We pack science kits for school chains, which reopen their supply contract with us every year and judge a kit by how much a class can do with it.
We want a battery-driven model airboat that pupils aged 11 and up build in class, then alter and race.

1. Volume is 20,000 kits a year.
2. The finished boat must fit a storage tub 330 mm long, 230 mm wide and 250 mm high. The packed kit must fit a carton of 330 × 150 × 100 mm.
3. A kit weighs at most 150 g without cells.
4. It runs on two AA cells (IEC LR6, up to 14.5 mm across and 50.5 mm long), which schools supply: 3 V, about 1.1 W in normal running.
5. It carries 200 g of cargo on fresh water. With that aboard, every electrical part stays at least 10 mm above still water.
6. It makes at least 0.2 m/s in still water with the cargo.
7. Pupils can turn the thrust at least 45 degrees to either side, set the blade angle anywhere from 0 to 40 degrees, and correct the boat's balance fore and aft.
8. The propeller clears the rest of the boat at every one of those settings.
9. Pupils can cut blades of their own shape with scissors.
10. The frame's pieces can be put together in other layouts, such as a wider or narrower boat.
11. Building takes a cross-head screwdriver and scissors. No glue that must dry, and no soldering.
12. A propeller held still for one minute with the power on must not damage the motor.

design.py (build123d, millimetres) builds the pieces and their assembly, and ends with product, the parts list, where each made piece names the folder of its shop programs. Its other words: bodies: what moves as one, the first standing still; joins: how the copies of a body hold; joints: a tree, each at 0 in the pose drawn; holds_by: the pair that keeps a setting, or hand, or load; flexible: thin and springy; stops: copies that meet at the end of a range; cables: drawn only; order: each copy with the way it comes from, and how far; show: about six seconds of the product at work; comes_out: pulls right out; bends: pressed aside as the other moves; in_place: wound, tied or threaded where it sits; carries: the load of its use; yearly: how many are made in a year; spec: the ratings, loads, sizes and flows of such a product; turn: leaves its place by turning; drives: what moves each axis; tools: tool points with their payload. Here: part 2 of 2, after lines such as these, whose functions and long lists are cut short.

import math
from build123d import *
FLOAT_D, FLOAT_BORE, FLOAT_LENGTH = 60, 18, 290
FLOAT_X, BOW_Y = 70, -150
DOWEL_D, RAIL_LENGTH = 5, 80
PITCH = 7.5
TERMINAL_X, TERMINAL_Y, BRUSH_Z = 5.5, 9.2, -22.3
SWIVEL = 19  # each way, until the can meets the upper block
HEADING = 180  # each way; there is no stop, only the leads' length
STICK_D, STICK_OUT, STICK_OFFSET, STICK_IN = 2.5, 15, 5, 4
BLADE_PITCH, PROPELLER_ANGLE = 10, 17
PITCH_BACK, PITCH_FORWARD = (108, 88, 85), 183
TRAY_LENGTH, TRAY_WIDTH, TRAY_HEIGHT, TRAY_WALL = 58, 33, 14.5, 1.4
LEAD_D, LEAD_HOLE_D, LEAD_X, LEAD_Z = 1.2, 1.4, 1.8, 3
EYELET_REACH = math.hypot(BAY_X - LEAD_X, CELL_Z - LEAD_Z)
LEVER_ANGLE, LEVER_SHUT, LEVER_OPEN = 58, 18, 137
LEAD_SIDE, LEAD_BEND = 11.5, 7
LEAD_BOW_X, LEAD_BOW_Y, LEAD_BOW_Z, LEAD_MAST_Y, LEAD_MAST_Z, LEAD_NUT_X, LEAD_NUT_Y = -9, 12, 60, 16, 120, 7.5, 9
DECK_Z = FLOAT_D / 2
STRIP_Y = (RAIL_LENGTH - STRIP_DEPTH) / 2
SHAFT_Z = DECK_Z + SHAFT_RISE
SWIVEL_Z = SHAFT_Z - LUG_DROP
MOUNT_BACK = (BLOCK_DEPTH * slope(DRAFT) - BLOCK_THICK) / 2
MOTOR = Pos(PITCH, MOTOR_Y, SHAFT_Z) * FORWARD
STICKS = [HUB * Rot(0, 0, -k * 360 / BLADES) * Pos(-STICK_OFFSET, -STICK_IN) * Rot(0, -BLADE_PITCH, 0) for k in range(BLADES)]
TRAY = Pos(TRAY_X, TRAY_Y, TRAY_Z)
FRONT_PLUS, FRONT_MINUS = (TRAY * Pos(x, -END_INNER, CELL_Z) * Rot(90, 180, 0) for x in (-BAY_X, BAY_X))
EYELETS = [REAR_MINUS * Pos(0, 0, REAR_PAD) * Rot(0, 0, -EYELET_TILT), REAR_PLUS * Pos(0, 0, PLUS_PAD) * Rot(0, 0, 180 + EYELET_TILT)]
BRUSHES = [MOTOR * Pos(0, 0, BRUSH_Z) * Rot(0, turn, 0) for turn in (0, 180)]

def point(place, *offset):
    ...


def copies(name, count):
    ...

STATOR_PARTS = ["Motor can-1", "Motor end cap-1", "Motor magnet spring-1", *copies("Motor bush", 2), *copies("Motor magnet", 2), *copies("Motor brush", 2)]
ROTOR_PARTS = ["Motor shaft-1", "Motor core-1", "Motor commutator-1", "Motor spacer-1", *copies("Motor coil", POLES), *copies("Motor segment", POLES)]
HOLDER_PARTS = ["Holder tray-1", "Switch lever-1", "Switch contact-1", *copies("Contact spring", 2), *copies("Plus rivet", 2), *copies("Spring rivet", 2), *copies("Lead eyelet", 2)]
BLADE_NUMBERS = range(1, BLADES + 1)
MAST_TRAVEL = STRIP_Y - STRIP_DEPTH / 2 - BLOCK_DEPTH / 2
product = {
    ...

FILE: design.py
    "joints": [
        {"name": "mast position", "type": "slide", "on": "frame", "moves": "mast", "at": [PITCH, 0, DECK_Z], "axis": [0, 1, 0], "range": [-MAST_TRAVEL, MAST_TRAVEL], "holds_by": ["Block-1", "Rail-2"]},
        {"name": "mast heading", "type": "hinge", "on": "mast", "moves": "mast head", "at": [0, 0, SWIVEL_Z], "axis": [0, 0, 1], "range": [-HEADING, HEADING], "holds_by": ["Block-2", "Mast-1"]},
        # The nut is eased for the swivel, and the hub screw for the pitch; neither is a joint of its own
        {"name": "mount swivel", "type": "hinge", "on": "mast head", "moves": "motor", "at": [PITCH, MOUNT_BACK, SWIVEL_Z], "axis": [0, 1, 0], "range": [-SWIVEL, SWIVEL], "holds_by": ["Motor mount-1", "Block-2"]},
        {"name": "propeller", "type": "hinge", "on": "motor", "moves": "propeller", "at": point(MOTOR), "axis": [0, 1, 0]},
        *[{"name": f"pitch {n}", "type": "turn-slide", "on": "propeller", "moves": f"blade {n}", "at": point(place, 0, STICK_IN, 0), "axis": list(place.y_axis.direction),
           "range": {"turn": [BLADE_PITCH - back, BLADE_PITCH + PITCH_FORWARD], "slide": [0, STICK_OUT]}, "comes_out": True, "holds_by": [f"Stick-{n}", "Hub cover-1"]}
          for n, place, back in zip(BLADE_NUMBERS, STICKS, PITCH_BACK)],
        {"name": "switch", "type": "hinge", "on": "frame", "moves": "lever", "at": point(FRONT_PLUS), "axis": [0, 1, 0], "range": [LEVER_ANGLE - LEVER_OPEN, LEVER_ANGLE - LEVER_SHUT], "holds_by": ["Switch lever-1", "Plus rivet-1"]},
    ],
    "stops": [
        {"joint": "mast position", "at": -MAST_TRAVEL, "between": ["Block-1", "Cross strip-1"]},
        {"joint": "mast position", "at": MAST_TRAVEL, "between": ["Block-1", "Cross strip-2"]},
        *[{"joint": "mount swivel", "at": at, "between": ["Motor can-1", "Block-2"]} for at in (-SWIVEL, SWIVEL)],
        *[{"joint": "switch", "at": LEVER_ANGLE - at, "between": ["Switch lever-1", "Holder tray-1"]} for at in (LEVER_OPEN, LEVER_SHUT)],
    ],
    "bends": [["Switch contact-1", "Switch lever-1"]],
    # Direct drive, on two cells of 0.5 ohm together. The blades take the rated 1.4 mN m at 1800 rpm and 0.36 A, and pull 0.05 N, for about 0.3 m/s.
    # The winding then makes 0.7 W of heat, 0.9 W at 25 degrees of pitch, and 1.4 W when stalled at 2.2 mN m
    "drives": [{"joint": "propeller", "by": ["Motor can-1", "Motor shaft-1"], "rated": 0.0014, "peak": 0.0022, "speed": 10800, "brake": False}],
    "tools": [{"on": "Rail-2", "at": [PITCH, -STRIP_Y / 2, DECK_Z + DOWEL_D / 2], "payload_kg": 0.2}],
    "carries": [{"on": copies("Rail", 2), "newtons": 2}],
    # One supply rail: 3 V from two AA cells in series, 0.36 A running and 0.52 A stalled, on PVC leads of 0.2 mm2 (3 A).
    # Rear spring (minus) - cell - front plus rivet - lever - contact - front spring - cell - rear plus rivet (plus).
    # The red lead runs from the plus eyelet to one motor terminal, the black one from the other to the minus eyelet; swapped, they reverse the boat.
    # The circuit is open until the user puts the cells in. The lever is the only switch and stop; there is no driver, sensor or fuse.
    # The leads come on the holder and are wrapped through the terminals
    "cables": [
        {"d": LEAD_D, "finish": "red plastic", "through": [
            ["frame", point(EYELETS[1], EYELET_REACH, 0, 0), [0, 1, 0]],
            ["frame", point(TRAY, LEAD_X, TRAY_LENGTH / 2, LEAD_Z), [0, 1, 0]],
            ["frame", point(TRAY, LEAD_X, TRAY_LENGTH / 2 + 1.5 * LEAD_BEND, LEAD_Z + LEAD_BEND), [0, 0, 1]],
            ["frame", point(TRAY, LEAD_X, TRAY_LENGTH / 2 + 0.5 * LEAD_BEND, LEAD_Z + 2 * LEAD_BEND), [0.2, -1, 0.2]],
            ["frame", [LEAD_BOW_X + LEAD_X, LEAD_BOW_Y, LEAD_BOW_Z], [0.5, -0.5, 1]],
            ["mast", [PITCH, LEAD_MAST_Y, LEAD_MAST_Z], [0.5, -0.3, 1]],
            ["mast head", [PITCH + LEAD_NUT_X, LEAD_NUT_Y, SWIVEL_Z], [0.2, -0.2, 1]],
            ["motor", [PITCH + LEAD_SIDE, 3, SHAFT_Z + 4], [0, -0.5, 1]],
            ["motor", point(BRUSHES[0], TERMINAL_X, TERMINAL_Y, 0), [-1, 0, 0]]]},
        {"d": LEAD_D, "finish": "black plastic", "through": [
            ["frame", point(EYELETS[0], EYELET_REACH, 0, 0), [0, 1, 0]],
            ["frame", point(TRAY, -LEAD_X, TRAY_LENGTH / 2, LEAD_Z), [0, 1, 0]],
            ["frame", point(TRAY, -LEAD_X, TRAY_LENGTH / 2 + 1.5 * LEAD_BEND, LEAD_Z + LEAD_BEND), [0, 0, 1]],
            ["frame", point(TRAY, -LEAD_X, TRAY_LENGTH / 2 + 0.5 * LEAD_BEND, LEAD_Z + 2 * LEAD_BEND), [0.2, -1, 0.2]],
            ["frame", [LEAD_BOW_X - LEAD_X, LEAD_BOW_Y, LEAD_BOW_Z], [0.5, -0.5, 1]],
            ["mast", [0, LEAD_MAST_Y, LEAD_MAST_Z], [0.3, -0.3, 1]],
            ["mast head", [PITCH - LEAD_NUT_X, LEAD_NUT_Y, SWIVEL_Z], [-0.2, -0.2, 1]],
            ["motor", [PITCH - LEAD_SIDE, 3, SHAFT_Z + 4], [0, -0.5, 1]],
            ["motor", point(BRUSHES[1], TERMINAL_X, TERMINAL_Y, 0), [1, 0, 0]]]},
    ],
    "order": [
        {"put": ["Block-1"]},
        {"put": copies("Rail", 2), "from": [0, -1, 0], "travel": 50},
        {"put": ["Cross strip-1"], "from": [0, -1, 0], "travel": 15},
        {"put": ["Cross strip-2"], "from": [0, 1, 0], "travel": 15},
        {"put": ["Mast-1"], "from": [0, 0, 1], "travel": 25},
        {"put": ["Block-2"], "from": [0, 0, 1], "travel": 15},
        *[{"group": f"taped blade {n}", "steps": [
            {"put": [f"Stick-{n}"]},
            {"put": [f"Blade-{n}"], "from": list(-place.x_axis.direction), "travel": 10},
            {"put": [f"Tape-{n}"], "in_place": "wound"}]} for n, place in zip(BLADE_NUMBERS, STICKS)],
        {"group": "propeller", "steps": [
            {"put": ["Hub base-1"]},
            {"put": ["Hub cover-1"], "from": [0, -1, 0], "travel": 10},
            {"put": ["Hub screw-1"], "from": [0, -1, 0], "travel": 20},  # left half a turn slack until the sticks are in
            *[{"put": [f"@taped blade {n}"], "from": list(place.y_axis.direction), "travel": 20} for n, place in zip(BLADE_NUMBERS, STICKS)]]},
        # The hub is pushed onto the loose motor, with the shaft's rear end on the bench
        {"group": "drive", "steps": [
            {"put": STATOR_PARTS + ROTOR_PARTS},
            {"put": ["Motor mount-1"], "from": [0, -1, 0], "travel": 30},
            {"put": ["@propeller"], "from": [0, -1, 0], "travel": 15}]},
        {"put": ["@drive"], "from": [0, -1, 0], "travel": 20},
        {"put": ["Mount screw-1"], "from": [0, -1, 0], "travel": 65},
        {"put": ["Mount nut-1"], "from": [0, 1, 0], "travel": 12},
        {"put": HOLDER_PARTS, "from": [-1, 0, 0], "travel": 70},
        {"put": ["Cable tie-1"], "in_place": "tied"},
        {"put": ["Float-1"], "from": [-1, 0, 0], "travel": 45},
        {"put": ["Float-2"], "from": [1, 0, 0], "travel": 45},
    ],
    "show": [
        {"move": {f"pitch {n}.turn": -15 for n in BLADE_NUMBERS}, "seconds": 0.7},
        {"move": {"mast position": -15, "mount swivel": -6}, "seconds": 0.7},
        {"move": {"switch": LEVER_ANGLE - LEVER_SHUT}, "seconds": 0.6},
        {"move": {"propeller": 720}, "seconds": 1, "steady": True},
        {"move": {"propeller": 1440, "mast heading": 35}, "seconds": 1, "steady": True},
        {"move": {"propeller": 2520, "mast heading": -35}, "seconds": 1.5, "steady": True},
        {"move": {"switch": 0, "propeller": 2880}, "seconds": 0.8},
    ],
    # The mass is an estimate: 160 g afloat, less 47 g for the two cells, which aren't in the holder. The watts are what the cells give
    "spec": {"grams": 113, "size": [2 * FLOAT_X + FLOAT_D, FLOAT_LENGTH, None], "volts": 3, "watts": 1.1},
}
